Subject: Robot car kits for county schools

Dear design office,

We buy teaching equipment for the county's schools. We are preparing a tender for a small wheeled robot car kit that pupils aged 9 to 14 build and then program with a BBC micro:bit. We expect to order 5,000 a year. The schools already own the micro:bit cards.

The robot must drive, turn on the spot, follow a 20 mm black line and measure the distance to an obstacle ahead. It also needs a small powered arm that swings through half a turn with 50 g at its tip. It should reach 0.5 m/s on a flat floor and drive on and off practice mats 2 mm thick. It must not fall on its back when a program starts at full power.

Pupils build it with hand screwdrivers, without soldering or wet glue. Afterwards they must reach the wiring, plug in the card and take out the battery pack without tools. The card's edge is 51.6 mm wide and 1.6 mm thick, with 40 contacts at 1.27 mm. We would like pupils to program it by USB cable while it stays in the robot. Power is 6 V from AA cells, which schools stock.

The robots live in storage bays 160 x 160 mm and 120 mm high, and should weigh no more than 450 g with cells. They are used indoors.

Children are not gentle. Please allow for:
- 30 N when the card is pushed in
- 30 N from a hand on the battery pack, and 15 N lifting it
- 10 N on the edge of any cover that stands open
- 25 N on the front when it runs into something

No screw thread may stand out of the outer faces.

Kind regards,
Purchasing, County Schools Service

## Design

**What the classroom asks of it**

Turning on the spot means two wheels, each with its own motor. With 66 mm wheels, 0.5 m/s needs 0.5 / (π × 0.066) = 2.4 turns a second, or 145 rpm.

The hardest pull is the mat's edge. At the 450 g limit the wheels carry about 4.1 N. A 2 mm step meets a 33 mm radius at 20°, so the torque is 4.1 × 33 × sin 20° = 46 N·mm, or 0.023 N·m a motor for a moment.

The arm needs 0.05 × 9.81 × 0.016 = 0.008 N·m.

The hand loads matter more to the frame than the robot's own weight of 3.6 N.

**Four choices that set the layout**

| Question | Taken | Alternative | Why it loses |
|---|---|---|---|
| Third support | Rounded toes on the side panels | Ball castor on the centre line | The line sensor fills the middle from 41 to 81 mm ahead of the axle. A castor behind it cuts the base from 68 to under 41 mm |
| Drive | TT gearmotors, 200 rpm | Continuous micro servos, about 83 rpm | 0.29 m/s on the same wheel |
| Cells | Flat four-cell box above the motors | Two-by-two block, 33 mm wide, in the 35 mm between the gearboxes | Two spacers and the motor leads cross that gap |
| Frame | Four moulded panels | Laser-cut sheet | Hinge pins, catches and box brackets become separate pieces |

The result is an open wedge: two side panels 73 mm apart, a face plate in front and a sloping top panel that carries the card. The motors rise to the rear at 35°, which brings their ends from 53 to 47 mm behind the axle. The battery box lies above them at 39°.

The toes are lightly loaded. I estimate the centre of mass at 5.3 mm ahead of the axle and 52 mm up, so they carry 3.6 × 5.3 / 68 = 0.28 N. Their drag is small beside the 2 × 0.02 / 0.033 = 1.2 N of steady push.

**Keeping the nose down**

So little weight in front means that a hard start lifts the nose. Each side panel therefore has a tail whose lowest point is 38 mm behind the axle and 3 mm above the floor. It touches at 4.6°. There the centre of mass is still 3.7 mm ahead of the axle, so the robot drops back onto its toes. With the toes down, the 3 mm also clears the mat. With the nose up, the line sensors stand 9.3 mm above the floor instead of 4, so line following suffers during a hard start.

**Motors, arm and current**

Each gearmotor gives 0.02 N·m steadily and 0.08 N·m stalled, enough for the mat's edge. Two stalled motors would push with 4.8 N, more than the robot's weight, so on most floors the tyres slip first.

The arm is a 9 g servo rated at 0.05 N·m, six times the need. Both side panels have its window, so it can go on either side.

Two motors at rated torque and a stalled servo draw 2 × 0.45 + 0.7 = 1.6 A. The battery box has a 2 A resettable fuse and a switch that cuts every drive.

**A lid that carries the electronics**

The top panel turns on two moulded pins and opens 52°, just past upright. A heel under each leg then meets a lug on the side panel. A 10 N push at the middle of its edge gives 10 × 75 / 9.5 / 2 = 39 N a heel, about 23 MPa at the heel's knee. The lid's rails beside the socket are 5.1 mm wide. At the panel's 3 mm they would fare worse: 10 × 62 / 2 / 7.65 = 41 MPa. ABS yields near 40 MPa, so they would have no margin. The rails are therefore 4 mm thick, with the extra on the outer face because the board lies beneath: 10 × 62 / 2 / 13.6 = 23 MPa.

Shut, two headed pegs lie in forked catches and keep the side panels from spreading. A 0.4 mm nib beside each peg clicks into a groove.

Four nylon push rivets hold the carrier board. Their ends stand 1.9 mm out of the lid, but they are rounded and have no thread.

**Holding the battery box without a latch**

The box slides down ramped ribs to an end stop, under two lips on each side. A rubber dome on each side, squeezed 0.4 mm, presses it against the lips, so no plastic spring stays bent.

- **Hand pressing the free end:** the box levers over two posts. They take 30 × 37 / 21 + 30 = 83 N, or 41 N each. At 9.5 mm from the wall on a 16 mm³ section that is 24 MPa.
- **Hand lifting it:** the upper lips take 15 × 60 / 24 / 2 = 19 N a side. With two gussets (19 mm³) that is about 9 MPa.

**Pieces and processes**

The panels and hubs come to 30,000 mouldings a year, which justifies moulds and lets snaps replace some of the screws.

| Piece | Count | Material | Process and what it asks |
|---|---|---|---|
| Side panels | 1 + 1 | ABS | Injection moulded; all brackets stand off the inner face |
| Top panel | 1 | ABS | Injection moulded; parted through the hinge pins |
| Face plate | 1 | ABS | Injection moulded; the sensor clip's hook is formed through the slot |
| Hub | 2 | ABS | Injection moulded; two slides for the tyre channel |
| Carrier board | 1 | FR4, 1.6 mm | Etched, drilled and soldered before packing |
| Spacers, board rivets | 2, 4 | Nylon | Bought |
| Tyres, domes | 2, 2 | Natural rubber, silicone | Bought |
| Gearmotors, servo, sensors, battery box, leads | – | – | Bought |

The side panels are 3 mm thick, pocketed to a 1.8 mm web between 1.2 mm ribs.

**Leads past a moving lid**

The sensor and motor leads pass close to the hinge, so opening the lid hardly pulls them. The battery lead has a loop behind the box, as slack for opening the lid and drawing the box out. A tie round each motor keeps pull off its solder tabs.

**Building and servicing**

1. Rivet the finished carrier board to the top panel and plug in the empty battery box.
2. Press both sensors into the face plate.
3. Stick a dome on each side panel and press its gearmotor on.
4. Screw the spacers to the right side and snap in the face plate.
5. Hang the lid, open, and close the frame with the left side.
6. Screw in the servo, plug in the leads and press on the wheels.
7. Load the cells, slide the box in and shut the lid.

For service the lid opens and the box slides out by hand. Changing cells takes a screwdriver, for the box's own cover. Prising up the rivet heads frees the board.

**Check against the brief**

| Target | Verdict |
|---|---|
| Bay 160 x 160 x 120 mm | Met: about 143 long with the lead's loop, 134.5 wide, 103 high |
| 450 g with cells | Met on estimate: 370 g |
| 0.5 m/s | To be tested: 200 rpm × 66 mm × π = 0.69 m/s unloaded at 6 V, but only about 0.5 m/s when worn cells give 4.4 V. Drag and the motor driver's drop lower both: the loaded speed has to be worked out, and a faster gearbox chosen if it falls short |
| 2 mm mats | To be tested; torque suffices, but a slow climb's 46 N·mm beats the 4.1 × 5.3 = 22 N·mm that holds the nose down, so the nose lifts and the tail slides on the floor until the wheels are up. The nose must drop again before the tail reaches the edge |
| No fall at full power | To be tested; the tail stops it at 4.6° |
| 20 mm line | To be tested; sensors are 17.5 mm apart, so the outer two see past a centred line |
| Turning on the spot | Met: each wheel has its own reversible motor |
| Distance ahead | Met by the ultrasonic module |
| Card's edge | Met: slot 52.2 × 1.8 mm, 40 contacts at 1.27 mm. The battery socket under the card, 5.5 mm high, makes it go in at a slight tilt over the lid's top bar |
| Arm, 50 g, half a turn | Met: 0.008 of 0.05 N·m, 180° |
| 6 V from AA cells | Met: four cells |
| Hand screwdrivers, no soldering or wet glue | Met; the domes are self-adhesive |
| Wiring, card and pack without tools | Met: the lid clicks open, plugs and card pull out, and the box slides |
| USB with the card in place | **Missed**: the card lies 3.6 mm above the lid's face, too low for the plug to clear the top bar. It comes out for programming by cable. The middle of the top bar must sit lower, at its full 3 mm thickness; how far has to be worked out from the plugs on the schools' cables |
| 30 N on the card | To be tested: 7.5 N a rivet, 1.6 MPa; 15 N a hinge pin, 15 × 1.7 / 2.4 = 11 MPa in bending |
| 30 N and 15 N on the pack | To be tested: 24 and 9 MPa |
| 10 N on the open lid | To be tested: 23 MPa in the lid's rails and at the heel's knee, against a yield near 40 MPa. At a corner one side could take nearly all the push, up to 46 MPa: the share has to be worked out, and rails and heels thickened if it nears yield |
| 25 N on the front | To be tested: 25 × 18 / 44 = 10 MPa in the neck, under 20 MPa in the bar |
| No thread on outer faces | Met: only screw heads lie outside; the servo screws' tips end inside |

Weak spots still open:
- The face plate's prongs strain about 4 % as they snap in, so they are not for repeated removal. They must become longer or thinner unless the chosen ABS allows that strain.
- The short lip at the battery box's foot takes 30 × 37 / 21 / 2 = 26 N a side when a hand presses the free end, 26 × 9.5 / 10 = 25 MPa with its one gusset, and needs watching in that test.
- Plugs are not keyed at the sensors or on the servo header. Turned round, the sonar's plug reverses its supply, so that end needs a keyed header or a stop for the plug's band.
- The speaker shares a pin with the middle line sensor, through a slide switch. This can stay, as the brief asks for no sound.

I have not calculated a fall from a desk. The robot must be dropped from desk height onto a hard floor, and no sharp edge or loose cell may result.

The model that follows still has the straight top bar. Release waits for that change, the weak spots above, a passed desk drop and the tests still open against the brief.

design.py (build123d, millimetres) builds the pieces and their assembly, and ends with product, the parts list, where each made piece names the folder of its shop programs. Its other words: bodies: what moves as one, the first standing still; joins: how the copies of a body hold; joints: a tree, each at 0 in the pose drawn; holds_by: the pair that keeps a setting, or hand, or load; stops: copies that meet at the end of a range; couples: gears, screws, belts and cables; rolls: how it runs on the floor; cables: drawn only; order: each copy with the way it comes from, and how far; show: about six seconds of the product at work; comes_out: pulls right out; along: threaded on before the wire is fixed; limbs: a latch, tab or flap that bends as part of its piece; yearly: how many are made in a year; spec: the ratings, loads, sizes and flows of such a product; turn: leaves its place by turning; drives: what moves each axis; tools: tool points with their payload. Part 1 of 3:

FILE: design.py
"""K8 classroom robot: a moulded wedge on two gearmotors, with a servo, a sonar, three line sensors and a carrier board for a micro:bit."""

import math

from build123d import *


# The axle stands over the origin and the nose points to -y. A pair of numbers in the side view is (y, z).
WALL = 3  # all four panels
DRAFT = 1
EDGE = 0.4  # radius of the edges that a hand meets
PLAY = 0.2  # between mouldings
LEAD_IN = 0.4  # chamfer where a piece enters
GRIP = 0.04  # interference of a push fit's plain faces, on the diameter or thickness
CRUSH, CRUSH_R = 0.1, 0.5  # how far a crush rib stands into what it grips, and its radius
CONTACT_GRIP = 0.01  # the same for plugs
INNER = 36.5  # from the middle to a side panel's inner face
OUTER = INNER + WALL
PCB = 1.6

# Wheels
WHEEL_R, WHEEL_W, TRACK = 33, 25.5, 109
AXLE = (0, WHEEL_R)
TYRE_WALL, CROWN_DROP, SHOULDER_DROP = 2.2, 0.6, 4.2
BEAD_STRETCH = 0.6  # the tyre's beads are this much smaller in radius than their seats
TREAD_RINGS = (-7.6, -3.6, 0, 3.6, 7.6)
TREAD_BLOCKS, TREAD_GROOVE, TREAD_DEPTH, TREAD_SLANT = 44, 0.6, 0.6, 1.7
HUB_W, HUB_WALL, HUB_FILLET = 24.4, 1.8, 0.6
FLANGE_R, FLANGE_T, BARREL_R = 26.7, 1.6, 24.8
BORE_R, LEDGE_R, LEDGE_Z = 22.6, 21.4, 8.2  # the barrel's inside, and where it steps in to the rim's well
WELL_R = LEDGE_R + HUB_WALL
SPOKES, SPOKE_TIP, SPOKE_ROOT_R, SPOKE_EDGE = 5, 5.2, 11, 0.3
SPOKE_FACE, SPOKE_DISH, SPOKE_DEEP, SPOKE_DRAFT = 11.6, 1.4, 11, 2
SPOKE_BACK = SPOKE_FACE - SPOKE_DEEP
SPOKE_WALL = 1.5  # each spoke is a channel, open to the back
DIMPLE_AT, DIMPLE_D = 15, 0.8
CUP_R, CUP_FLOOR, BUTTON_R, BUTTON_H = 8.7, 7, 5.2, 1.2
BOSS_D, BOSS_END, BOSS_CORE = 8.6, -16.8, 3.2
BORE_PLAY = 0.1  # the bore clears the shaft, and two crush ribs grip it

# TT gearmotor: shaft, flats, holes and peg are the standard ones
MOTOR_TILT = 35
TT_T, TT_W, TT_FRONT, TT_BACK, TT_NECK = 19, 22.5, -11.3, 25.7, 37
TT_WALL, TT_SEAM = 1.2, 11
TT_SHAFT, TT_FLAT, TT_OUT = 5.4, 3.7, 9
TT_HOLES = [(20.5, -8.75), (20.5, 8.75)]
TT_PEG, TT_PEG_D = 11, 4
CAN_D, CAN_FLAT, CAN_Z, CAN_END, CAP_END = 20, 15, 8.5, 46.5, 51
TT_IDLER, TT_CROWN = 10, 18  # gear pins, behind the shaft
TT_PIN, TT_PINION, TT_WHEEL, TT_CROWN_TEETH = 1.5, 8, 32, 24  # 48:1
SPACER_L, SPACER_AF, SPACER_THREAD = 2 * (INNER - TT_T), 5, 10
HEAD_SEAT_D, HEAD_SUNK = 6.2, 1  # the motor screws' heads are sunk to clear the wheel
TIE_AT, TIE_W, TIE_T = 43.5, 2.5, 1
TAB_SPREAD = 5.6  # the solder tabs, each side of the can's middle; plus is at +x
STAKE_W, STAKE_L = 4, 2  # the can's two lugs, which hold the brush cap

# Top panel: u runs up the slope from the hinge
HINGE, LID_SLOPE, LID_OPEN = (-63, 42.8), 43.4, 52
PIN_D, EYE_R = 3, 3.5
HEEL_L, HEEL_T, HEEL_TOE, HEEL_KNEE, HEEL_ROOT = 12, 2, 1.6, (3.6, -7), 8  # a heel under each leg, which stops the open lid
LUG_H, LUG_END = 3, 14  # the lug on each side panel that it meets
LID_HALF, LID_TOP = INNER - PLAY, 75.2
SHOULDER = (6.4, 57.2)
LEG_ROOT, LEG_TIP, LEG_END = 31, 33, -2
LATCH_U, LATCH_NECK, LATCH_HEAD, LATCH_OUT = 65, 3.6, 8, 2.5
NIB = 0.4  # how far each side panel springs out to let the lid's nib pass
WINDOW_HALF, WINDOW = 28.3, (14.2, 65.5)
BAY_HALF, BAY = 34.4, (11, 30.8)
RAIL_T, RAIL_LAP = 4, 3  # the rails beside the bays are thicker, on the outer face, and run on this far past each end
BOARD_RIVETS = [(side * 31.1, u) for u in (34.4, 57.4) for side in (-1, 1)]

# Nylon push rivet 3 x 6.5, for a hole of 3 to 3.1 and a grip of 4.1 to 5: only its rounded legs and pin stand out of the lid
RIVET_D, RIVET_L, RIVET_HOLE, RIVET_GRIP = 3, 6.5, 3.1, PCB + WALL
RIVET_SPREAD, RIVET_PIN, RIVET_LEG_ARC, RIVET_NOSE, RIVET_EDGE = 4.2, 1.6, 100, 0.6, 0.2
RIVET_HEAD_D, RIVET_HEAD_H, RIVET_COLLAR = 6.4, 1.6, 1.5

# Side panel
WEB, RIM, RIB, RIB_ROOT, POCKET_R = 1.8, 2, 1.2, 0.4, 0.6
TOE_Y, TOE_R, KEEL_RISE = -85.8, 17.5, 14.5
KEEL_Y, KEEL_R = -9, 20
TAIL_Y, TAIL_GAP, TAIL_R = 38, 3, 6  # the tail's lowest point: it stops the robot rearing, and leaves the wheels on the floor at a ramp's foot
BACK_EDGE = [(30, 38, 6), (14.5, 57, 4), (10, 70.3, 1), (-8.5, 88.3, 1)]
HORN_T, HORN_H = 1.8, 2  # the catch's two horns
NOSE_BACK = -57.5  # ahead of this the panel has its full thickness
KNOT = (-31, 40)  # where the ribs meet
RIB_ENDS = [(-52, 52), (-58, 14), (-19, 12)]
CRADLE, CRADLE_H = (-6, 14), 3  # a rib along the gearbox's flank, which clocks it
BACKING_T, BACKING_H = 1.8, 5.5  # a rib behind the face plate's bar

# Face plate
FACE_Y = -79
BAR = (7.7, 25.3)
NECK_HALF, NECK_TOP, NECK_R = 14.8, 29.2, 0.6
HEAD_TOP, TEMPLE, TEMPLE_R, CHEEK = 56.7, (29.2, 49.7), 4, (25, 35.5)
EYE_PITCH, EYE_Z, EYE_D = 26, 43.3, 16.2
SLOT_Z, SLOT_W, SLOT_H = 11.5, 35, 2
FRAME_W, FRAME_H, FRAME_OUT = 37.6, 4.8, 1.9
TAB_Z, TAB_H, PRONG_OUT, PRONG_HEAD, BARB = 17.6, 11.2, 2.3, 1.9, 0.3
PRONG_T, PRONG_NECK, PRONG_GAP = 1, 0.8, 1.2  # inside the side panel a prong is thin enough to spring, and stands clear of the tongue
SONAR_STOP, SONAR_STOP_T = (37.5, 47), 1.6  # a rib between the cans, on which the sonar's board stops
CLIP_W, CLIP_T, CLIP_BARB, CLIP_BARB_W, CLIP_NOSE = 5, 1, 0.4, 1.6, 2.2  # a tongue that hooks into the line sensor's middle hole

# Micro servo, SG90 sizes; x runs from the output to the motor
SERVO = (-67, 18.5)  # middle of the window
SERVO_L, SERVO_W, SERVO_AXIS = 22.8, 12.2, 6.1
SERVO_MID = SERVO_L / 2 - SERVO_AXIS
SERVO_EARS, SERVO_EAR_T, SERVO_PITCH, SERVO_PILOT = 32.3, 2.5, 27.8, 1.6
SERVO_SCREW_L = 6  # through the ear and the panel's whole thickness
SERVO_WINDOW = (12.7, 23.5)
SERVO_FLOOR, SERVO_SEAM, SERVO_DECK, SERVO_TOP, SERVO_TOWER = -15, -11, -1, 6.8, 10.8
SERVO_WALL, SERVO_PIN, SERVO_MOTOR = 0.8, 6, 11.6
SERVO_STAGES = [(0.2, 9, 47), (0.25, 10, 38), (0.3, 8, 32), (0.4, 7, 23)]  # module, pinion, wheel: 261:1
SPLINE_D, SPLINE_TEETH, SPLINE_TOP = 4.8, 21, 13.8
ARM_REACH, ARM_TOP, ARM_T = 16, 15.5, 1.5

# Sonar, HC-SR04 sizes
SONAR_W, SONAR_H, SONAR_CAN_D, SONAR_CAN_L, SONAR_PROUD, SONAR_MOUTH = 45, 20, 16, 12, 2, 12.6

# Line sensor: y runs back from the board's front edge
LINE_Y, LINE_L, LINE_PITCH, LINE_FINGER = FACE_Y - FRAME_OUT, 39.6, 12, 10
LINE_NOSE_W, LINE_NOSE_L = 31.6, WALL + FRAME_OUT  # the end that lies in the face plate's slot
LINE_W = 2 * LINE_PITCH + LINE_FINGER
LINE_XS = (-LINE_PITCH, 0, LINE_PITCH)
OPTIC_W, OPTIC_L, OPTIC_H, OPTIC_LENS = 4.6, 6.4, 6.7, 2.2  # reflective sensor
OPTIC_Y, OPTIC_PITCH, OPTIC_LAND = 16.3, 17.5, 0.7
OPTIC_XS = (-OPTIC_PITCH, 0, OPTIC_PITCH)
LINE_HOLE, LINE_HOLE_D, LINE_TRIMMER, LINE_CHIP, LINE_HEADER = 11.4, 3, 23.3, 30.1, 35.6

# Battery box for four AA cells: y runs up the box from its lower end, z from its lid to its switch
BOX_FOOT, BOX_TILT = (-10.8, 45.5), 39
BOX_L, BOX_W, BOX_H, BOX_WALL, BOX_SEAM = 69, 63, 18.5, 1.5, 7
CELL_D, CELL_L, CELL_PITCH, CELL_Y, CELL_SPRING = 14.3, 50.3, 14.8, 2, 4  # AA
CELL_XS = [(k - 1.5) * CELL_PITCH for k in range(4)]
SWITCH, SWITCH_TRAVEL = (19, 62), 3
PTC_AT, PTC_W, PTC_T = (-10, 63), 8, 3  # the resettable fuse
BOX_SCREW, BOX_LEAD, LEAD_D = (0, 64), (-24, 4), 3
BRACKET_T, BRACKET_IN, BRACKET_PLAY, GUSSET_FOOT = 1.8, 11.5, 0.3, 5
BRACKET_LIP, KEEPER, KEEPER_FLARE, GUSSETS = 9, (14, 26), 2.5, (1, 17, 24)  # the keeper is a second lip, further up the box
GUIDES, RAMP = [(13, -1, 16), (4, 16, 29)], 30  # ribs beside the box: across, from, to; and the angle of the bracket's lead-ins
SHELF_L, SHELF_IN, SHELF_T, SHELF_LEDGE = 21.2, 16, 1.8, 4  # a shelf under the box
BUMPER_D, BUMPER_H, BUMPER_SQUEEZE = 7.9, 2.2, 0.4  # a stock rubber dome on it presses the box against the lips
BUMPER_AT, BUMPER_IN, BUMPER_SUNK = 16, 11.5, 0.5
POST_AT, POST_D = 25, 5.6

# Carrier board, seen from inside: x toward the robot's right, y = u
BOARD_HALF, BOARD, BOARD_R, BOARD_HOLE = 35, (9, 61.5), 3, 3.2
PITCH, PIN, PIN_HOLE = 2.54, 0.64, 1  # pin headers
BAR_BACK, PIN_OUT, PIN_TAIL, PLUG_L = 1.5, 6, 3, 14
KEY_L, KEY_H = 4.5, 0.8  # the band on a plug's back, which meets the carrier board's edge if the plug is upside down
HEADER_U = 28.2
HEADERS = {  # pins, their middle, the way they point
    "line 0": (3, (-22.9, HEADER_U), -90),
    "line 1": (3, (-12.7, HEADER_U), -90),
    "left motor": (2, (-3.8, HEADER_U), -90),
    "right motor": (2, (2.6, HEADER_U), -90),
    "line 2": (3, (12.7, HEADER_U), -90),
    "sonar": (4, (22.7, HEADER_U), -90),
    "servo": (3, (0, 51.5), 180),
}
JACK, JACK_FRONT, JACK_AXIS, JACK_DEEP = (4.5, 52), 13.7, 6.5, 9.5  # 5.5 x 2.1 barrel
JACK_SLOTS = [((0, 0), 90), ((6, 0), 90), ((3, 4.7), 0)]
ELBOW, ELBOW_D, RELIEF_L = 9, 8, 15  # the angled plug
CARD_W = 51.6  # BBC micro:bit: its edge
SOCKET_L, SOCKET, SOCKET_H, SOCKET_DEEP = 56.2, (17.6, 26.7), 9.2, 7.5  # micro:bit edge socket
SOCKET_ROOF, CHEEK_W, CHEEK_L = 0.8, 2.4, 1.1
SLOT_FLOOR = SOCKET_H - SOCKET_ROOF - PCB - PLAY  # the micro:bit's battery socket, 5.5 high, hangs 1.1 above the carrier board
SOCKET_WAYS, SOCKET_PITCH, SOCKET_FEET, SOCKET_LEG, SOCKET_LEG_HOLE = 40, 1.27, 15, (26.6, 22), 1.6
SPEAKER, SPEAKER_D, SPEAKER_H = (-19.8, 38.7), 15, 8
SPEAKER_PITCH, SPEAKER_FOOT, SPEAKER_LIFT = 10, 2.4, 0.2  # it is soldered by two feet under its rim
CAPACITORS = [(side * 9.2, 37.4) for side in (-1, 1)]
CAPACITOR_D, CAPACITOR_H, CAPACITOR_PITCH, CAPACITOR_HOLE = 5, 7, 2.5, 0.8  # radial electrolytics for the motors' rail
JOINT_H, JOINT_LAND = 1.1, 0.4  # a solder joint's height, and how far it spreads round its hole
MUTE, MUTE_H, MUTE_TRAVEL, MUTE_KNOB, MUTE_HOLE = (-31.5, 25.3), 3.5, 2, 1.5, 0.8  # slide switch: pin 1 to the middle line sensor or to the speaker

LOW = (Align.CENTER, Align.CENTER, Align.MIN)
HIGH = (Align.CENTER, Align.CENTER, Align.MAX)


def slanted(origin, angle, along, across):
    """A point of the side view, given along and across a line that rises at an angle."""
    c, s = math.cos(math.radians(angle)), math.sin(math.radians(angle))
    return (origin[0] + along * c - across * s, origin[1] + along * s + across * c)


def on_lid(u, v):
    return slanted(HINGE, LID_SLOPE, u, v)


def on_motor(along, across):
    return slanted(AXLE, MOTOR_TILT, along, across)


def on_box(along, across):
    return slanted(BOX_FOOT, BOX_TILT, along, across)


def corner_round(a, centre, radius, b):
    """The corner, with its radius, of an outline that runs anticlockwise from a round that circle to b."""
    turns = [math.degrees(math.atan2(p[1] - centre[1], p[0] - centre[0]) + way * math.acos(radius / math.dist(p, centre))) for p, way in ((a, 1), (b, -1))]
    half = (turns[1] - turns[0]) % 360 / 2
    return (*slanted(centre, turns[0] + half, radius / math.cos(math.radians(half)), 0), radius)


def rounded(*corners):
    """A polygon through (x, y) or (x, y, radius)."""
    with BuildSketch() as shape:
        Polygon(*[c[:2] for c in corners], align=None)
        for x, y, radius in (c for c in corners if len(c) == 3):
            fillet(shape.vertices().sort_by_distance((x, y, 0))[0], radius)
    face = shape.face()
    return face if face.normal_at().Z > 0 else -face


def both_sides(*corners):
    """The corners of a right half, followed by their mirror images."""
    return [*corners, *[(-c[0], *c[1:]) for c in reversed(corners)]]


def drafted(sketch, height, angle=DRAFT):
    """A sketch on z = 0 raised to that height, with all its sides leaning in."""
    with BuildPart() as body:
        extrude(sketch, height, dir=(0, 0, 1))
        draft(body.faces() - body.faces().filter_by(Plane.XY), Plane.XY, angle)
    return body.part


def hanging_rib(profile, thick):
    """A rib along x that hangs from z = 0, with draft on both flanks. The profile's y is its depth."""
    with BuildPart() as rib:
        extrude(Plane(origin=(0, 0, 0), x_dir=(1, 0, 0), z_dir=(0, 1, 0)) * profile, thick / 2, both=True)
        draft(rib.faces().filter_by(Plane.XZ), -Plane.XY, DRAFT / 2)
    return rib.part


def strip(a, b, width):
    """A band with round ends from a to b."""
    with BuildSketch() as band:
        with Locations(((a[0] + b[0]) / 2, (a[1] + b[1]) / 2)):
            SlotCenterToCenter(math.dist(a, b), width, rotation=math.degrees(math.atan2(b[1] - a[1], b[0] - a[0])))
    return band.sketch


def flatted(d, flat):
    """A circle with two flats, which face along y."""
    with BuildSketch() as section:
        Circle(d / 2)
        Rectangle(d + 1, flat, mode=Mode.INTERSECT)
    return section.sketch


def crush_rib(length):
    """A round rib along z with a tapered start."""
    with BuildPart() as rib:
        with BuildSketch(Plane.XZ):
            Polygon((0, 0), (CRUSH_R / 2, 0), (CRUSH_R, 0.8), (CRUSH_R, length), (0, length), align=None)
        revolve(axis=Axis.Z)
    return rib.part


def teeth(module, count, turn):
    """A 20 degree spur gear with a tooth at that angle. Pinions are shifted out by 0.4 module and wheels in."""
    shift, pitch_r, angle = 0.4 if count < 17 else -0.4, module * count / 2, math.radians(20)
    base_r = pitch_r * math.cos(angle)
    radii = (pitch_r + module * (shift - 1.25), pitch_r + module * shift, pitch_r + module * (shift + 0.85))
    involute = lambda a: math.tan(a) - a
    half = [(math.pi / 2 + 2 * shift * math.tan(angle) - 0.12) / count + involute(angle) - involute(math.acos(min(base_r / r, 1))) for r in radii]
    flank = lambda k, side: [(r * math.cos(a := math.radians(turn + 360 * k / count) + side * h), r * math.sin(a)) for r, h in zip(radii, half)]
    with BuildSketch() as gear:
        with BuildLine():
            for k in range(count):
                rise, fall = flank(k, -1), flank(k, 1)
                ThreePointArc(*rise)
                Line(rise[2], fall[2])
                ThreePointArc(*fall)
                Line(fall[0], flank(k + 1, -1)[0])
        make_face()
    return gear.sketch


# ---------------------------------------------------------------- Chassis


def side_outline():
    """The wedge: toe, keel, tail, back edge, catch block, the lid's seat and the nose."""
    rise, slope = math.radians(KEEL_RISE), math.radians(LID_SLOPE)
    toe_z = TOE_R * (1 - 1 / math.cos(rise) - math.tan(rise))  # the toe's round touches the floor
    keel = (KEEL_Y, toe_z + (KEEL_Y - TOE_Y) * math.tan(rise))
    nose = on_lid(0, WALL / 2)
    reach = LATCH_NECK / 2 + PLAY / 2 + HORN_T
    return rounded(
        (TOE_Y, toe_z, TOE_R), (*keel, KEEL_R), corner_round(keel, (TAIL_Y, TAIL_GAP + TAIL_R), TAIL_R, BACK_EDGE[0][:2]), *BACK_EDGE,
        (*on_lid(LATCH_U + reach, HORN_H), 1), (*on_lid(LATCH_U - reach, HORN_H), 0.6), (*on_lid(LATCH_U - reach - 0.6, -WALL / 2), 1),
        (*on_lid(EYE_R + 0.5, -WALL / 2), 1.2), on_lid(2, WALL / 2),
        (TOE_Y, nose[1] + (TOE_Y - nose[0]) * math.tan(slope), 1))


def stop_lug():
    """Lies under the shut lid and its board. Its front face is where the heel's toe comes to when the lid is open."""
    under = -WALL / 2 - PCB - 2 * PLAY
    toe, knee = (Vector(slanted((0, 0), LID_OPEN, *p)) for p in ((HEEL_TOE, -HEEL_L), HEEL_KNEE))
    high = toe + (knee - toe) * (under - toe.Y) / (knee.Y - toe.Y) * 0.7
    return [on_lid(*p) for p in ((toe.X, toe.Y), (LUG_END, toe.Y), (LUG_END, under), (high.X, under), (high.X, high.Y))]


def bumper_seat():
    """How far across from the box's underside the bumper's seat lies at the side panel, before its draft."""
    return BUMPER_SQUEEZE - BUMPER_H + BUMPER_IN * math.tan(math.radians(DRAFT / 2))


def catch_groove():
    """Runs across the inner face of the catch's upper horn, for the lid's nib"""
    with BuildPart() as groove:
        with Locations(Location(on_lid(LATCH_U, 0), LID_SLOPE)):
            Box(LATCH_HEAD, 2 * NIB + 0.3, NIB + 0.3, align=(Align.MIN, Align.CENTER, Align.MIN))
    return groove.part


def side_pockets():
    """The recess of the inner face, less the rim, the ribs and the pads under the motor."""
    lip = BOX_H + BRACKET_T / 2
    stop = -BRACKET_T / 2
    ribs = [(KNOT, end) for end in RIB_ENDS] + [
        (KNOT, on_box(stop, BOX_H / 2)), (on_box(stop, lip), on_lid(44, 0)), (on_box(stop, lip), on_box(32, lip)),
        (on_box(stop, stop), on_motor(0, 0))]
    with BuildSketch() as pockets:
        add(rounded((NOSE_BACK, -10), (2 * TAIL_Y, -10), (2 * TAIL_Y, 60), on_lid(100, -WALL / 2 - RIM), on_lid(-20, -WALL / 2 - RIM)))
        add(offset(side_outline(), -RIM, mode=Mode.PRIVATE), mode=Mode.INTERSECT)
        with Locations((NOSE_BACK, 0)):
            Rectangle(40, 120, align=(Align.MAX, Align.CENTER), mode=Mode.SUBTRACT)
        for a, b in ribs:
            add(strip(a, b, RIB), mode=Mode.SUBTRACT)
        for a, b in (((stop, stop), (stop, lip)), ((stop, lip), (KEEPER[1] + KEEPER_FLARE, lip))):
            add(strip(on_box(*a), on_box(*b), BRACKET_T + 0.6), mode=Mode.SUBTRACT)
        pad = [(-BRACKET_T - 0.3, 0), (-BRACKET_T - 0.3, -9), (POST_AT, -9), (POST_AT, 0)]  # under the shelf
        add(rounded(*[on_box(*p) for p in pad]), mode=Mode.SUBTRACT)
        across, start, end = GUIDES[-1]
        add(strip(on_box(start, across - 0.6), on_box(end, across - 0.6), 3.6), mode=Mode.SUBTRACT)
        add(offset(rounded(*stop_lug()), 0.4, mode=Mode.PRIVATE), mode=Mode.SUBTRACT)
        with Locations(on_box(POST_AT, -BRACKET_PLAY - POST_D / 2)):
            Circle(POST_D / 2 + 0.5, mode=Mode.SUBTRACT)
        for _, across in TT_HOLES:  # the motor's seat
            add(strip(on_motor(TT_FRONT, across), on_motor(TT_NECK, across), RIB), mode=Mode.SUBTRACT)
        add(strip(on_motor(TT_FRONT, TT_HOLES[0][1]), on_motor(TT_FRONT, TT_HOLES[1][1]), RIB), mode=Mode.SUBTRACT)
        add(strip(on_motor(0, 0), on_motor(TT_PEG, 0), TT_PEG_D + 3), mode=Mode.SUBTRACT)
        with Locations(AXLE):
            Circle(TT_HOLES[1][1], mode=Mode.SUBTRACT)
        for along, across in TT_HOLES:
            add(strip(on_motor(along, across), on_motor(TT_NECK, across), HEAD_SEAT_D + 2.4), mode=Mode.SUBTRACT)
        for pocket in pockets.faces():  # round the corners
            add(pocket, mode=Mode.SUBTRACT)
            add(offset(offset(pocket, -POCKET_R, mode=Mode.PRIVATE), POCKET_R, mode=Mode.PRIVATE))
    return pockets.sketch


def make_left_side_panel():
    """Drawn in the side view, with the inner face on z = 0."""
    neck = LATCH_NECK / 2 + PLAY / 2
    outside = Plane.XY.offset(WALL)
    with BuildPart() as panel:
        with BuildSketch(mode=Mode.PRIVATE) as outline:
            add(side_outline())
            with Locations(HINGE):
                Circle(EYE_R)
        add(drafted(outline.sketch, WALL))
        fillet(panel.faces().sort_by(Axis.Z)[-1].edges(), EDGE)
        extrude(side_pockets(), WALL - WEB, dir=(0, 0, 1), mode=Mode.SUBTRACT)
        fillet(panel.faces().filter_by(Plane.XY).filter_by_position(Axis.Z, WALL - WEB - 0.1, WALL - WEB + 0.1).edges(), RIB_ROOT)
        # Catch: two horns beside the latch peg
        catch = both_sides((neck, -WALL / 2), (neck, WALL / 2 - EDGE), (neck + 0.3, HORN_H + 0.1))
        extrude(rounded(*[on_lid(LATCH_U + u, v) for u, v in catch]), WALL, mode=Mode.SUBTRACT)
        add(catch_groove(), mode=Mode.SUBTRACT)
        # Servo window between two pilot holes
        with BuildSketch(outside):
            with Locations(SERVO):
                Rectangle(*SERVO_WINDOW)
        extrude(amount=-WALL, taper=DRAFT / 2, mode=Mode.SUBTRACT)
        # Slot for the face plate's tongue and prongs, with a lead-in
        for z, grow in ((0, 2 * LEAD_IN), (LEAD_IN, 0), (WALL, 0.04)):
            with BuildSketch(Plane.XY.offset(z)):
                with Locations((FACE_Y + WALL + PLAY, TAB_Z)):
                    Rectangle(WALL + PLAY + grow / 2, TAB_H + PLAY - 0.04 + grow, align=(Align.MAX, Align.CENTER))
        loft(ruled=True, mode=Mode.SUBTRACT)
        with Locations(outside):
            with Locations(HINGE):
                CounterSinkHole((PIN_D + PLAY) / 2, PIN_D / 2 + 0.7, WALL, 90)
            with Locations(*[(SERVO[0], SERVO[1] + side * SERVO_PITCH / 2) for side in (-1, 1)]):
                CounterSinkHole(SERVO_PILOT / 2, SERVO_PILOT / 2 + 0.2, WALL, 90)
            with Locations(AXLE):
                Hole(BOSS_D / 2 + 1, WALL)  # the hub's boss runs free in it
            with Locations(*[on_motor(*hole) for hole in TT_HOLES]):
                CounterBoreHole(1.7, HEAD_SEAT_D / 2, HEAD_SUNK, WALL)  # M3
        # Lead-ins on the inner face for the lid's pin and the gearbox's peg; three crush ribs hold the gearbox until it is screwed
        for at, d in ((HINGE, PIN_D), (on_motor(TT_PEG, 0), TT_PEG_D)):
            with Locations(Location((*at, 0), (180, 0, 0))):
                CounterSinkHole((d + PLAY) / 2, (d + PLAY) / 2 + LEAD_IN, WALL, 90)
        with Locations((*on_motor(TT_PEG, 0), 0.2)):
            with PolarLocations(TT_PEG_D / 2 - CRUSH + CRUSH_R, 3):
                add(crush_rib(WALL - 0.2))
        flank = -(TT_W + PLAY + RIB) / 2
        extrude(strip(on_motor(CRADLE[0], flank), on_motor(CRADLE[1], flank), RIB).moved(Pos(0, 0, WALL - WEB)), -CRADLE_H - WALL + WEB, taper=DRAFT / 2)
        chamfer(panel.faces().sort_by(Axis.Z)[0].edges(), 0.3)
        # Rib behind the face plate's bar: two crush ribs on it press the plate's tongue against the front of the slot
        back = FACE_Y + WALL
        with BuildSketch():
            with Locations((back + PLAY + BACKING_T / 2, sum(BAR) / 2)):
                Rectangle(BACKING_T, BAR[1] - BAR[0])
        extrude(amount=-BACKING_H, taper=DRAFT / 2)
        chamfer(panel.faces().sort_by(Axis.Z)[0].edges(), LEAD_IN)
        with Locations(*[(back - CRUSH + CRUSH_R, z, LEAD_IN - BACKING_H) for z in (BAR[0] + 0.8, BAR[1] - 0.8)]):
            add(crush_rib(BACKING_H))
        # Lug that stops the open lid
        extrude(-rounded(*stop_lug()), LUG_H, taper=DRAFT / 2)
        # Bracket for the battery box: an end stop, and two gusseted lips over the box, each with a lead-in; between them the panel's peak can spring
        lean = (INNER - BOX_W / 2 + 2) * math.tan(math.radians(DRAFT / 2))  # what the draft takes off where the box bears
        lip, rise = BOX_H - lean, math.tan(math.radians(RAMP))
        top, mouth = lip + BRACKET_T, (KEEPER[1] + KEEPER_FLARE, lip + KEEPER_FLARE * rise)
        bracket = [(-BRACKET_T, 0), (lean, 0), (lean, lip), (BRACKET_LIP - 1, lip), (BRACKET_LIP, lip + rise), (BRACKET_LIP, top), (-BRACKET_T, top)]
        keeper = [(KEEPER[0], lip), (KEEPER[1], lip), mouth, (mouth[0], mouth[1] + 1.2), (KEEPER[1] - 0.5, top), (KEEPER[0], top)]
        for section in (bracket, keeper):
            extrude(-rounded(*[on_box(*p) for p in section]), BRACKET_IN, taper=DRAFT / 2)
        gusset = rounded((0, 0), (GUSSET_FOOT, 0), (GUSSET_FOOT, WALL - WEB), (BRACKET_T / 2 - 0.2, WALL - WEB + BRACKET_IN - 0.5), (0, WALL - WEB + BRACKET_IN - 0.5))
        with Locations(*[Location((*on_box(along, lip + BRACKET_T / 2), WALL - WEB), (0, 0, BOX_TILT + 90)) for along in GUSSETS]):
            add(hanging_rib(gusset, RIB))
        # The shelf: a ledge at the end stop, and a channel that seats the bumper
        seat, near, far = bumper_seat(), BUMPER_AT - BUMPER_D / 2 - PLAY, BUMPER_AT + BUMPER_D / 2 + PLAY
        shelf = [(-BRACKET_T, -BRACKET_PLAY - SHELF_T), (SHELF_LEDGE - 1, -BRACKET_PLAY - SHELF_T), (near - 2, seat - SHELF_T), (SHELF_L, seat - SHELF_T),
                 (SHELF_L, seat + BUMPER_SUNK), (far, seat + BUMPER_SUNK), (far, seat), (near, seat), (near, seat + BUMPER_SUNK), (near - 1.5, seat + BUMPER_SUNK),
                 (SHELF_LEDGE, -BRACKET_PLAY), (lean, -BRACKET_PLAY), (lean, SHELF_LEDGE), (-BRACKET_T, SHELF_LEDGE)]
        extrude(-rounded(*[on_box(*p) for p in shelf]), SHELF_IN, taper=DRAFT / 2)
        # Two ramped ribs beside the box keep it in the middle
        tall = INNER - BOX_W / 2 - PLAY
        for across, start, end in GUIDES:
            guide = rounded((start, 0), (end, 0), (end, WALL - WEB), (end - tall / rise, WALL - WEB + tall), (start + 0.1, WALL - WEB + tall))
            with Locations(Location((*on_box(0, across), WALL - WEB), (0, 0, BOX_TILT))):
                add(hanging_rib(guide, RIB + 0.2))
        # Hollow post under the box
        with Locations(on_box(POST_AT, -BRACKET_PLAY - POST_D / 2)):
            Cone(POST_D / 2 - 0.1, POST_D / 2, BRACKET_IN, align=HIGH)
            with Locations((0, 0, WALL - WEB)):
                Cone(1.5, 1.38, BRACKET_IN + WALL - WEB, align=HIGH, mode=Mode.SUBTRACT)
    return panel.part


def make_right_side_panel():
    with BuildPart() as panel:
        add(make_left_side_panel())
        mirror(about=Plane.XY, mode=Mode.REPLACE)
    return panel.part


def make_bumper():
    """A self-adhesive rubber dome, drawn unsqueezed"""
    with BuildPart() as bumper:
        with BuildSketch(Plane.XZ):
            with BuildLine():
                Polyline((0, BUMPER_H), (0, 0), (BUMPER_D / 2, 0), (BUMPER_D / 2, 0.3))
                TangentArc((0, BUMPER_H), (BUMPER_D / 2, 0.3), tangent=(1, 0))
            make_face()
        revolve(axis=Axis.Z)
    return bumper.part


def make_top_panel():
    """The hinge is the x axis; the mould parts at z = 0, through the pins."""
    head_x, neck = OUTER + NIB + PLAY, LATCH_NECK / 2
    with BuildPart() as panel:
        with BuildSketch(mode=Mode.PRIVATE) as outline:
            add(rounded(*both_sides(
                (LEG_ROOT, SHOULDER[0]), (LEG_TIP, LEG_END, 0.6), (LID_HALF, LEG_END, 0.6), (LID_HALF, SHOULDER[0]), (OUTER, SHOULDER[0], 0.6),
                (OUTER, SHOULDER[1], 0.6), (LID_HALF, SHOULDER[1]), (LID_HALF, LATCH_U - neck), (head_x, LATCH_U - neck), (head_x, LATCH_U + neck),
                (LID_HALF, LATCH_U + neck), (LID_HALF, LID_TOP, 0.6))))
            for side in (-1, 1):  # mushroom heads of the latch pegs
                with BuildLine():
                    low, high = LATCH_U - LATCH_HEAD / 2, LATCH_U + LATCH_HEAD / 2
                    Polyline((side * (head_x + 1), low), (side * head_x, low), (side * head_x, high), (side * (head_x + 1), high))
                    ThreePointArc((side * (head_x + 1), high), (side * (head_x + LATCH_OUT), LATCH_U), (side * (head_x + 1), low))
                make_face()
            # Window for the micro:bit, with a bay at each end of the socket
            add(rounded(*both_sides(
                (WINDOW_HALF - 0.6, WINDOW[0], 0.8), (WINDOW_HALF, BAY[0], 2), (BAY_HALF, BAY[0], 2), (BAY_HALF, BAY[1] - 0.6, 1.5),
                (WINDOW_HALF, BAY[1] + 0.6, 2), (WINDOW_HALF, WINDOW[1], 2.5))), mode=Mode.SUBTRACT)
        add(drafted(outline.sketch, WALL / 2))
        mirror(about=Plane.XY)
        fillet(panel.faces().sort_by(Axis.Z)[-1].edges(), EDGE)
        # Thicker rails beside the bays, which bear a push on the open lid's edge
        with BuildSketch():
            with Locations(*[(side * (BAY_HALF + OUTER) / 2, sum(BAY) / 2) for side in (-1, 1)]):
                RectangleRounded(OUTER - BAY_HALF - 0.2, BAY[1] - BAY[0] + 2 * RAIL_LAP, 1)
        extrude(amount=RAIL_T - WALL / 2, taper=DRAFT)
        fillet(panel.faces().group_by(Axis.Z)[-1].edges(), EDGE)
        with Locations(*[Location((x, u, -WALL / 2), (180, 0, 0)) for x, u in BOARD_RIVETS]):
            CounterSinkHole(RIVET_HOLE / 2, RIVET_HOLE / 2 + 0.25, WALL, 90)
        # Nibs on the parting line, which click into the catches' grooves
        for side in (-1, 1):
            with BuildSketch(Plane.XZ.offset(-LATCH_U)):
                Polygon((side * (INNER + NIB), 0), (side * (LID_HALF - 0.1), side * (NIB + PLAY + 0.1)), (side * (LID_HALF - 0.1), -side * (NIB + PLAY + 0.1)), align=None)
            extrude(amount=LATCH_NECK / 2 + HORN_T, dir=(0, 1, 0))
        # A heel under each leg
        heel = [(LEG_END + 0.6, -WALL / 2), (LEG_END + 0.9, -HEEL_L), (HEEL_TOE, -HEEL_L), HEEL_KNEE, (HEEL_ROOT, -WALL / 2)]
        with Locations(*[Location((side * (LID_HALF - PLAY - HEEL_T / 2), 0, -WALL / 2), (0, 0, 90)) for side in (-1, 1)]):
            add(hanging_rib(rounded(*[(u, -WALL / 2 - v) for u, v in heel]), HEEL_T))
        # Hinge pins
        for side in (-1, 1):
            with BuildSketch(Plane.YZ.offset(side * (LID_HALF - 1))):
                Circle(PIN_D / 2 - 0.05)
            extrude(amount=side * (OUTER - LID_HALF + 0.7))
            chamfer(panel.edges().filter_by(GeomType.CIRCLE).sort_by_distance((side * OUTER, 0, 0))[0], 0.3)
    return panel.part


def clip_reach():
    """From the face plate's back to where the line sensor's hole is as wide as the clip's barb."""
    return LINE_Y + LINE_HOLE - FACE_Y - WALL - math.sqrt(LINE_HOLE_D ** 2 - CLIP_BARB_W ** 2) / 2


def clip_wedge():
    """The clip's taper as seen from above, carried on through the bar."""
    hook = -clip_reach()
    flare = (CLIP_W - CLIP_BARB_W) / 2 / -(hook + 0.5)
    with BuildPart() as wedge:
        with BuildSketch(Plane.XZ):
            add(rounded(*both_sides((CLIP_W / 2 + WALL * flare, WALL), (CLIP_BARB_W / 2, hook + 0.5), (CLIP_BARB_W / 2 - 0.2, hook - CLIP_NOSE))))
        extrude(amount=BAR[1], both=True)
    return wedge.part


def make_face_plate():
    """Drawn from the front, with its back on z = 0 and y the height above the floor."""
    tip, top = OUTER + PRONG_OUT, TAB_H / 2
    with BuildPart() as plate:
        with BuildSketch(mode=Mode.PRIVATE) as outline:
            with BuildLine():
                Polyline((0, BAR[0]), (INNER - PLAY / 2, BAR[0]), (INNER - PLAY / 2, BAR[1]), (NECK_HALF, BAR[1]), (NECK_HALF, NECK_TOP))
                ThreePointArc((NECK_HALF, NECK_TOP), CHEEK, TEMPLE)
                mirror(about=Plane.YZ)
                ThreePointArc(TEMPLE, (0, HEAD_TOP), (-TEMPLE[0], TEMPLE[1]))
            make_face()
            fillet(outline.vertices().group_by(Axis.Y)[-1], TEMPLE_R)
            fillet([v for v in outline.vertices() if math.isclose(abs(v.X), NECK_HALF)], NECK_R)
        add(drafted(outline.sketch, WALL))
        fillet(plate.faces().sort_by(Axis.Z)[-1].edges(), EDGE)
        # At each end two barbed prongs, and between them a stiff tongue that carries the plate
        stiff = top - PRONG_T - PRONG_GAP
        prong = [(INNER - 1, top), (OUTER + PLAY / 2, top), (OUTER + PLAY / 2 + BARB, top + BARB + PLAY / 2), (tip, top - 0.3), (tip, top - PRONG_HEAD),
                 (OUTER + 0.9, top - PRONG_HEAD), (OUTER + PLAY, top - PRONG_NECK), (INNER + 0.3, top - PRONG_T, 0.8), (INNER - 1, top - PRONG_T - 0.9)]
        for side in (-1, 1):
            for way in (-1, 1):
                extrude(rounded(*[(side * x, TAB_Z + way * z, *r) for x, z, *r in prong]), WALL - EDGE / 2)
            with BuildSketch(Plane.XZ.offset(-TAB_Z)):
                add(rounded(*[(side * x, z) for x, z in ((INNER - 1, 0), (OUTER - 1, 0), (OUTER - 1, WALL - LEAD_IN), (OUTER - 2 + LEAD_IN, WALL), (INNER - 1, WALL))]))
            extrude(amount=stiff, both=True)
        # Eyes: three crush ribs in each grip the sonar's cans
        with Locations(*[(side * EYE_PITCH / 2, EYE_Z) for side in (-1, 1)]):
            with Locations(Rot(180, 0, 0)):
                CounterSinkHole(EYE_D / 2, EYE_D / 2 + 0.4, WALL, 90)
            with Locations((0, 0, 0.4)):
                with PolarLocations(SONAR_CAN_D / 2 - CRUSH + CRUSH_R, 3, start_angle=90):
                    add(crush_rib(WALL - 0.4))
        extrude(-strip((0, SONAR_STOP[0]), (0, SONAR_STOP[1]), SONAR_STOP_T).face(), SONAR_CAN_L - SONAR_PROUD - WALL, taper=DRAFT / 2)
        # Framed slot: wide at the front, it narrows inside, where four crush ribs grip the line sensor's board
        with BuildSketch(Plane.XY.offset(WALL)):
            with Locations((0, SLOT_Z)):
                RectangleRounded(FRAME_W, FRAME_H, 0.6)
        extrude(amount=FRAME_OUT, taper=DRAFT)
        tight = (LINE_NOSE_W + 2 * PLAY - 0.1, PCB + PLAY)
        for z, size in ((0, (tight[0] + 0.6, tight[1] + 0.6)), (LEAD_IN, tight), (WALL, tight), (WALL + FRAME_OUT, (SLOT_W, SLOT_H))):
            with BuildSketch(Plane.XY.offset(z)):
                with Locations((0, SLOT_Z)):
                    Rectangle(*size)
        loft(ruled=True, mode=Mode.SUBTRACT)
        with Locations((0, SLOT_Z, 0.2)):
            with GridLocations(2 * LINE_PITCH, PCB + 2 * (CRUSH_R - CRUSH), 2, 2):
                add(crush_rib(WALL - 0.2))
        # Tapered tongue over the board: its barb drops into the middle hole, and its hook is moulded through the slot
        board, hook, end = SLOT_Z + PCB / 2, -clip_reach(), -clip_reach() - CLIP_NOSE
        with BuildSketch(Plane.YZ, mode=Mode.PRIVATE) as side_view:
            add(rounded((board + PLAY / 2, LEAD_IN), (board + 0.02, hook), (board - CLIP_BARB, hook), (board - CLIP_BARB, hook - 0.5), (board + 0.3, end),
                        (board + CLIP_T - 0.1, end), (board + PLAY / 2 + CLIP_T, 0), (board + PLAY / 2 + CLIP_T, LEAD_IN)))
        add(extrude(side_view.sketch, CLIP_W, both=True, mode=Mode.PRIVATE) & clip_wedge())
    return plate.part


# ---------------------------------------------------------------- Wheel, with a bought tyre: the axis is z, the outer face at +z


def spoke_star(grow):
    """The five tapered spokes as their faces show, or a line that far outside them."""
    root = slanted((0, 0), 180 / SPOKES, SPOKE_ROOT_R, 0)
    taper = math.atan2(root[1] - SPOKE_TIP / 2, BARREL_R - root[0])
    tip, valley = SPOKE_TIP / 2 + grow / math.cos(taper), SPOKE_ROOT_R + grow / math.sin(math.pi / SPOKES + taper)
    corners = []
    for k in range(SPOKES):
        turn = 360 * k / SPOKES
        corners += [slanted((0, 0), turn, BARREL_R, -tip), slanted((0, 0), turn, BARREL_R, tip), (*slanted((0, 0), turn + 180 / SPOKES, valley, 0), 2 - grow)]
    return rounded(*corners)


def spoke_dish(drop):
    """All that lies behind the spokes' dished face, or behind a face that far below it."""
    face, reach = SPOKE_FACE - drop, BARREL_R + 3
    with BuildPart() as dish:
        with BuildSketch(Plane.XZ):
            Polygon((0, SPOKE_BACK), (reach, SPOKE_BACK), (reach, face - SPOKE_DISH * reach / BARREL_R), (CUP_R + 0.7, face), (0, face), align=None)
        revolve(axis=Axis.Z)
    return dish.part


def spoke_channels(lean):
    """The hollow of the spokes, and the room round the boss"""
    with BuildSketch() as star:
        add(spoke_star(lean - SPOKE_WALL))
        Circle(LEDGE_R - 0.3, mode=Mode.INTERSECT)
        fillet(star.vertices().sort_by_distance((0, 0, 0))[-2 * SPOKES:], HUB_FILLET + lean + 0.1)
    with BuildPart() as channels:
        add(drafted(star.sketch, SPOKE_DEEP, SPOKE_DRAFT).moved(Pos(0, 0, SPOKE_BACK)))
        add(spoke_dish(HUB_WALL), mode=Mode.INTERSECT)
        fillet(channels.faces().filter_by(GeomType.CONE).sort_by(SortBy.AREA)[-1].outer_wire().edges(), HUB_FILLET)
    return channels.part


def make_hub():
    half, cup_out, cup_back, well = HUB_W / 2, CUP_R + HUB_WALL, CUP_FLOOR - HUB_WALL, LEDGE_Z - HUB_WALL
    lean = SPOKE_DEEP * math.tan(math.radians(SPOKE_DRAFT))
    with BuildPart() as hub:
        # Five deep spokes with bevelled edges, which end in the wall of the rim
        add(drafted(spoke_star(lean), SPOKE_DEEP + 1, SPOKE_DRAFT).moved(Pos(0, 0, SPOKE_BACK)))
        add(spoke_dish(0), mode=Mode.INTERSECT)
        chamfer(hub.faces().filter_by(GeomType.CONE).sort_by(SortBy.AREA)[-1].outer_wire().edges(), SPOKE_EDGE)
        Cylinder(WELL_R - 0.2, 2 * HUB_W, mode=Mode.INTERSECT)
        add(spoke_channels(lean), mode=Mode.SUBTRACT)
        with Locations((0, 0, CUP_FLOOR)):
            Cylinder(CUP_R + 0.5, HUB_W, align=LOW, mode=Mode.SUBTRACT)
        with BuildSketch(Plane.XZ):
            # Rim: two flanges, a seat for each bead of the tyre, and a well between them
            add(rounded((BORE_R + 0.3, half - 0.4, 0.4), (BARREL_R, half - 0.4), (BARREL_R + 0.3, half), (FLANGE_R - 0.05, half, 0.6), (FLANGE_R, half - FLANGE_T),
                        (BARREL_R, half - FLANGE_T - 0.1, 0.4), (BARREL_R, well + 1, 0.6), (WELL_R, well, 0.6), (WELL_R, -well, 0.6), (BARREL_R, -well - 1, 0.6),
                        (BARREL_R, FLANGE_T + 0.1 - half, 0.4), (FLANGE_R, FLANGE_T - half), (FLANGE_R - 0.05, -half, 0.6), (BORE_R + 0.3, -half, 0.4), (BORE_R + 0.15, -LEDGE_Z, 0.6),
                        (LEDGE_R + 0.1, 1 - LEDGE_Z, 0.6), (LEDGE_R - 0.15, SPOKE_BACK), (LEDGE_R, LEDGE_Z, 0.4), (BORE_R + 0.1, LEDGE_Z, HUB_FILLET)))
            # Centre cup with a raised button, and the cored boss that reaches to the gearbox
            add(rounded((0, CUP_FLOOR + BUTTON_H), (BUTTON_R - 0.2, CUP_FLOOR + BUTTON_H, 0.4), (BUTTON_R, CUP_FLOOR, 0.3), (CUP_R - 0.3, CUP_FLOOR, 0.6), (CUP_R, SPOKE_FACE, 0.4),
                        (CUP_R + 0.7, SPOKE_FACE), (cup_out + 0.1, SPOKE_FACE - 1), (cup_out - 0.1, cup_back, 0.6), (BOSS_D / 2 + 0.2, cup_back, 1), (BOSS_D / 2 - 0.1, BOSS_END, 0.4),
                        (BOSS_CORE / 2, BOSS_END), (BOSS_CORE / 2 - 0.25, CUP_FLOOR - 0.6), (0, CUP_FLOOR - 0.6)))
        revolve(axis=Axis.Z)
        with Locations((0, 0, SPOKE_FACE - 1)):
            with PolarLocations(DIMPLE_AT, SPOKES):
                Cylinder(DIMPLE_D / 2, 2, align=LOW, mode=Mode.SUBTRACT)  # a dimple in each spoke
        # Bore for the TT shaft, with a lead-in, two crush ribs and a floor for the shaft's end
        bore = flatted(TT_SHAFT + BORE_PLAY, TT_FLAT + BORE_PLAY)
        extrude(bore.moved(Pos(0, 0, BOSS_END)), INNER + TT_OUT - TRACK / 2 - BOSS_END, mode=Mode.SUBTRACT)
        extrude(flatted(TT_SHAFT + 0.7, TT_FLAT + 0.7).moved(Pos(0, 0, BOSS_END)), 0.6, taper=30, mode=Mode.SUBTRACT)
        with Locations((0, 0, BOSS_END + 2)):
            with PolarLocations(TT_SHAFT / 2 - CRUSH / 2 + CRUSH_R, 2):
                add(crush_rib(TT_OUT - 3))
    return hub.part


def tyre_section(inset):
    """The tyre's outside as (radius, z), or a line that far below it."""
    half, r = WHEEL_W / 2 - inset, WHEEL_R - inset
    with BuildSketch() as section:
        with BuildLine():
            crown = ThreePointArc((r - CROWN_DROP, 4 - half), (r, 0), (r - CROWN_DROP, half - 4))
            for way in (-1, 1):
                TangentArc((r - CROWN_DROP, way * (half - 4)), (r - SHOULDER_DROP, way * half), tangent=(crown % (way > 0)) * way)
            Polyline((r - SHOULDER_DROP, half), (FLANGE_R - 3, half - 1.4), (FLANGE_R - 3, 1.4 - half), (r - SHOULDER_DROP, -half))
        make_face()
    return section.sketch

def make_tyre():
    seat = HUB_W / 2 - FLANGE_T - 0.1
    inside = WHEEL_R - TYRE_WALL
    # One wavy cross groove
    with BuildPart() as groove:
        with BuildSketch(Plane.YZ.offset(WHEEL_R - 3.2)):
            with BuildLine():
                wave = [(TREAD_SLANT, -WHEEL_W), (TREAD_SLANT, TREAD_RINGS[0] - 1), (-TREAD_SLANT, TREAD_RINGS[-1] + 1), (-TREAD_SLANT, WHEEL_W)]
                Polyline(*[(y - TREAD_GROOVE / 2, z) for y, z in wave], *[(y + TREAD_GROOVE / 2, z) for y, z in reversed(wave)], close=True)
            make_face()
        extrude(amount=4, dir=(1, 0, 0))
        revolve(Plane.XZ * tyre_section(TREAD_DEPTH - 0.1), Axis.Z, mode=Mode.SUBTRACT)
    with BuildPart() as tyre:
        with BuildSketch(Plane.XZ):
            add(tyre_section(0))
            Rectangle(2 * (BARREL_R - BEAD_STRETCH), 2 * WHEEL_W, mode=Mode.SUBTRACT)
            with Locations((0, seat + 2), (0, -seat - 2)):
                Rectangle(2 * FLANGE_R + PLAY, 4, mode=Mode.SUBTRACT)  # the beads sit inside the hub's flanges
            add(rounded((0, TYRE_WALL - seat), (FLANGE_R, TYRE_WALL - seat), (inside - 0.7, -seat, 1.5), (inside, 0, 30), (inside - 0.7, seat, 1.5), (FLANGE_R, seat - TYRE_WALL),
                        (0, seat - TYRE_WALL)), mode=Mode.SUBTRACT)  # hollow
            with Locations(*[(WHEEL_R - TREAD_DEPTH - CROWN_DROP * (z / (WHEEL_W / 2 - 4)) ** 2, z) for z in TREAD_RINGS]):
                Rectangle(2, TREAD_GROOVE, align=(Align.MIN, Align.CENTER), mode=Mode.SUBTRACT)
        revolve(axis=Axis.Z)
        with PolarLocations(0, TREAD_BLOCKS, start_angle=180 / TREAD_BLOCKS):
            add(groove.part, mode=Mode.SUBTRACT)
    return tyre.part


# ---------------------------------------------------------------- Gearmotor (bought): z is the shaft, the can lies at +x


def tt_gearbox():
    with BuildPart() as box:
        extrude(rounded((TT_FRONT, -TT_W / 2, 4), (TT_BACK, -TT_W / 2), (TT_BACK, TT_W / 2), (TT_FRONT, TT_W / 2, 4)), TT_T)
        chamfer(box.faces().filter_by(Plane.XY).edges(), 0.3)
        extrude(Plane.YZ.offset(TT_BACK - 1) * Pos(0, CAN_Z) * flatted(TT_W, 2 * CAN_Z), TT_NECK - TT_BACK + 1)  # neck round the can
        extrude(Plane.YZ.offset(TT_BACK) * Pos(0, CAN_Z) * flatted(CAN_D, CAN_FLAT), TT_NECK, mode=Mode.SUBTRACT)
        with Locations((TT_BACK, 0, CAN_Z)):
            Cylinder(3.1, 4, rotation=(0, 90, 0), mode=Mode.SUBTRACT)
        with Locations((TT_NECK - 5, 0, CAN_Z)):
            Box(2.5, 3.5, 2 * CAN_Z + 3.2)  # hooks for the strap
            Box(2.5, 3.5, CAN_FLAT, mode=Mode.SUBTRACT)
        with BuildSketch(Plane.XY.offset(TT_WALL)):  # gear room
            add(rounded((TT_FRONT + TT_WALL, TT_WALL - TT_W / 2, 3), (TT_BACK - 0.7, TT_WALL - TT_W / 2), (TT_BACK - 0.7, TT_W / 2 - TT_WALL), (TT_FRONT + TT_WALL, TT_W / 2 - TT_WALL, 3)))
            with Locations(*TT_HOLES):
                Circle(2.1, mode=Mode.SUBTRACT)
        extrude(amount=TT_T - 2 * TT_WALL, mode=Mode.SUBTRACT)
        with Locations((TT_FRONT - 2, 0, TT_T / 2)):
            Box(5, 5, 2.5)  # front lug
            Cylinder(1, 3, mode=Mode.SUBTRACT)
        with Locations((0, 0, TT_T)):
            Cylinder(3.6, 0.8, align=LOW)
            with Locations((TT_PEG, 0)):
                Cylinder(TT_PEG_D / 2, 2, align=LOW)
        with Locations((TT_IDLER, 0, TT_WALL)):
            Cylinder(1.5, 10.1, align=LOW)  # carries the idler
        with Locations((TT_CROWN, 0, TT_WALL)):
            Cylinder(2, 2.2, align=LOW)
        with Locations((TT_CROWN, 0, TT_T - TT_WALL)):
            Cylinder(2, 3.9, align=HIGH)
        with Locations((TT_IDLER, 0, TT_T / 2), (TT_CROWN, 0, TT_T / 2)):
            Cylinder(TT_PIN / 2, TT_T - 1, mode=Mode.SUBTRACT)
        with Locations(*TT_HOLES):
            Cylinder(1.55, 3 * TT_T, mode=Mode.SUBTRACT)
        Cylinder(TT_SHAFT / 2 + 0.05, 3 * TT_T, mode=Mode.SUBTRACT)
    return box.part


def make_gearbox_shell(keep):
    with BuildPart() as shell:
        add(tt_gearbox())
        split(bisect_by=Plane.XY.offset(TT_SEAM + 0.5), keep=keep)
    return shell.part


def make_gear_pins():
    with BuildPart() as pins:
        with Locations((TT_IDLER, 0, TT_T / 2), (TT_CROWN, 0, TT_T / 2)):
            Cylinder(TT_PIN / 2, TT_T - 1)
    return pins.part


def make_output_shaft():
    """Double-ended shaft with two thrust collars and the last wheel."""
    with BuildPart() as shaft:
        with Locations((0, 0, TT_T / 2)):
            Cylinder(TT_SHAFT / 2, TT_T + 2 * TT_OUT)
            with GridLocations(1, TT_FLAT + 2, 1, 2):  # two flats on each end
                with Locations((0, 0, TT_T / 2 + TT_OUT), (0, 0, -TT_T / 2 - TT_OUT)):
                    Box(TT_SHAFT, 2, 2 * TT_OUT - 2, mode=Mode.SUBTRACT)
        with Locations((0, 0, TT_WALL + 0.1)):
            Cylinder(3.5, 1, align=LOW)
        extrude(teeth(0.5, TT_WHEEL, 180 / TT_WHEEL).moved(Pos(0, 0, 14.2)), 3)
        with Locations((0, 0, TT_T - TT_WALL - 0.1)):
            Cylinder(3.5, 1, align=HIGH)
    return shaft.part


def make_idler_gear():
    """The second stage's wheel with the third stage's pinion"""
    with BuildPart() as gear:
        extrude(teeth(0.4, TT_WHEEL, 180 / TT_WHEEL).moved(Pos(0, 0, 11.4)), 2.2)
        extrude(teeth(0.5, TT_PINION, 180).moved(Pos(0, 0, 13.6)), TT_T - TT_WALL - 13.7)
        Cylinder(TT_PIN / 2 + 0.03, 3 * TT_T, mode=Mode.SUBTRACT)
    return gear.part


def make_crown_gear():
    """The crown that turns the drive through a right angle, with the second stage's pinion"""
    with BuildPart() as gear:
        with Locations((0, 0, 3.5)):
            Cylinder(6.7, 2.3, align=LOW)
        tooth = extrude(Plane.YZ.offset(5.7) * rounded(*both_sides((0.35, 5.8), (0.1, 6.7))), 0.9, mode=Mode.PRIVATE)
        with PolarLocations(0, TT_CROWN_TEETH, start_angle=180 / TT_CROWN_TEETH):
            add(tooth)
        extrude(teeth(0.4, TT_PINION, 180).moved(Pos(0, 0, 5.8)), 8)
        Cylinder(TT_PIN / 2 + 0.03, 3 * TT_T, mode=Mode.SUBTRACT)
    return gear.part


# The 130-size motor's pieces are drawn about its own axis, z, which is measured from the wheel's shaft.
def can_lugs(thick, length):
    with BuildPart() as lugs:
        with BuildSketch(Plane.XY.offset(CAN_END)):
            Circle(CAN_D / 2)
            Circle(CAN_D / 2 - thick, mode=Mode.SUBTRACT)
            Rectangle(CAN_D + 1, STAKE_W, mode=Mode.INTERSECT)
        extrude(amount=length)
    return lugs.part


def make_motor_can():
    with BuildPart() as can:
        extrude(flatted(CAN_D, CAN_FLAT).moved(Pos(0, 0, TT_BACK)), CAN_END - TT_BACK)
        extrude(flatted(CAN_D - 1.2, CAN_FLAT - 1.2).moved(Pos(0, 0, TT_BACK + 0.6)), CAN_END, mode=Mode.SUBTRACT)
        with Locations((0, 0, TT_BACK + 0.6)):
            Cylinder(3.05, 1.3, align=HIGH)  # front bush
        Cylinder(1.03, 2 * CAN_END, mode=Mode.SUBTRACT)
        add(can_lugs(0.6, STAKE_L))
    return can.part


def make_motor_magnets():
    """Two ferrite arcs"""
    with BuildPart() as magnets:
        with BuildSketch(Plane.XY.offset(TT_BACK + 3)):
            add(flatted(CAN_D - 1.2, CAN_FLAT - 3))
            Circle(6.7, mode=Mode.SUBTRACT)
        extrude(amount=13)
    return magnets.part


def make_brush_cap():
    with BuildPart() as cap:
        extrude(flatted(CAN_D, CAN_FLAT).moved(Pos(0, 0, CAN_END)), CAP_END - CAN_END)
        fillet(cap.faces().sort_by(Axis.Z)[-1].edges(), 1)
        with Locations((0, 0, CAP_END)):
            Cylinder(4.9, 2, align=LOW)  # rear bush
        with Locations((0, 0, CAN_END)):
            Cylinder(6, 3, align=LOW, mode=Mode.SUBTRACT)
        Cylinder(1.03, 3 * CAP_END, mode=Mode.SUBTRACT)
        add(can_lugs(1.5, CAP_END - CAN_END), mode=Mode.SUBTRACT)  # notches for the can's lugs
    return cap.part


def make_motor_tabs():
    with BuildPart() as tabs:
        with Locations(*[(side * TAB_SPREAD, -CAN_FLAT / 2 - 1, CAN_END + 2) for side in (-1, 1)]):
            Box(1.6, 2, 0.4)
    return tabs.part


def make_motor_rotor():
    """Pinion, shaft, three wound poles and commutator"""
    with BuildPart() as rotor:
        with Locations((0, 0, TT_CROWN + 4.2)):
            Cylinder(1, CAP_END - TT_CROWN - 1, align=LOW)
        extrude(teeth(0.5, TT_PINION, -90).moved(Pos(0, 0, TT_CROWN + 4.2)), 2.7)
        with BuildSketch(Plane.XY.offset(TT_BACK + 5)):
            Circle(6.3)
            with PolarLocations(6, 3):
                Rectangle(4, 1.6, mode=Mode.SUBTRACT)
        extrude(amount=9)
        with Locations((0, 0, TT_BACK + 2.5)):
            with PolarLocations(3, 3, start_angle=60):
                Box(3.4, 4.4, 14, align=LOW)
        with Locations((0, 0, TT_BACK + 0.7)):
            Cylinder(2, CAN_END - TT_BACK + 2.2, align=LOW)
    return rotor.part


def make_motor_strap():
    with BuildPart() as strap:
        with BuildSketch(Plane.YZ):
            add(rounded(*both_sides((CAN_Z, TT_NECK - 7.5), (CAN_Z + 0.8, TT_NECK - 7.5), (CAN_Z + 0.8, CAP_END + 1.3, 2.5))))
            add(rounded(*both_sides((CAN_Z, TT_NECK - 8), (CAN_Z, CAP_END + 0.5, 1.7))), mode=Mode.SUBTRACT)
        extrude(amount=4, both=True)
        with Locations((0, 0, CAP_END + 0.5)):
            Cylinder(7, 0.8, align=LOW)
            Cylinder(4.9, 3, mode=Mode.SUBTRACT)
        with Locations((0, 0, TT_NECK - 5)):
            Box(3.5, 30, 2.5, mode=Mode.SUBTRACT)
    return strap.part


def make_lead_tie():
    """A cable tie round can and strap, which takes the pull of the two leads off the tabs."""
    with BuildPart() as tie:
        with BuildSketch(Plane.XY.offset(TIE_AT - TIE_W / 2)):
            add(flatted(CAN_D + 2 * TIE_T, CAN_FLAT + 2 * TIE_T))
            for grow, mode in ((TIE_T, Mode.ADD), (0, Mode.SUBTRACT)):
                add(rounded(*both_sides((4 + grow / 2, CAN_Z + 0.8 + grow), (6.6 + grow, CAN_FLAT / 2 + grow / 2), (6.6 + grow, -CAN_Z - 0.8 - grow, 0.5 + grow))), mode=mode)
            add(flatted(CAN_D, CAN_FLAT), mode=Mode.SUBTRACT)
        extrude(amount=TIE_W)
        with Locations((0, -CAN_Z - 0.8 - TIE_T - 1.2, TIE_AT)):
            Box(4.5, 3.4, 4.4)  # the lock
    return tie.part


def make_spacer():
    with BuildPart() as spacer:
        with BuildSketch():
            RegularPolygon(SPACER_AF / 2, 6, major_radius=False)
        extrude(amount=SPACER_L)
        with Locations((0, 0, 0), (0, 0, SPACER_L - SPACER_THREAD)):
            Cylinder(1.5, SPACER_THREAD, align=LOW, mode=Mode.SUBTRACT)
    return spacer.part


def make_pan_screw(d, length, head_d, head_h, point=0.36):
    with BuildPart() as screw:
        with BuildSketch(Plane.XZ):
            add(rounded((0, -length), (max(d / 2 - point, 0.2), -length), (d / 2, point - length), (d / 2, 0), (head_d / 2, 0), (head_d / 2, head_h, 0.55 * head_h), (0, head_h)))
        revolve(axis=Axis.Z)
        with Locations((0, 0, head_h)):
            for turn in (0, 90):  # cross recess
                Box(0.5 * head_d, 0.12 * head_d, head_h, rotation=(0, 0, turn), mode=Mode.SUBTRACT)
    return screw.part
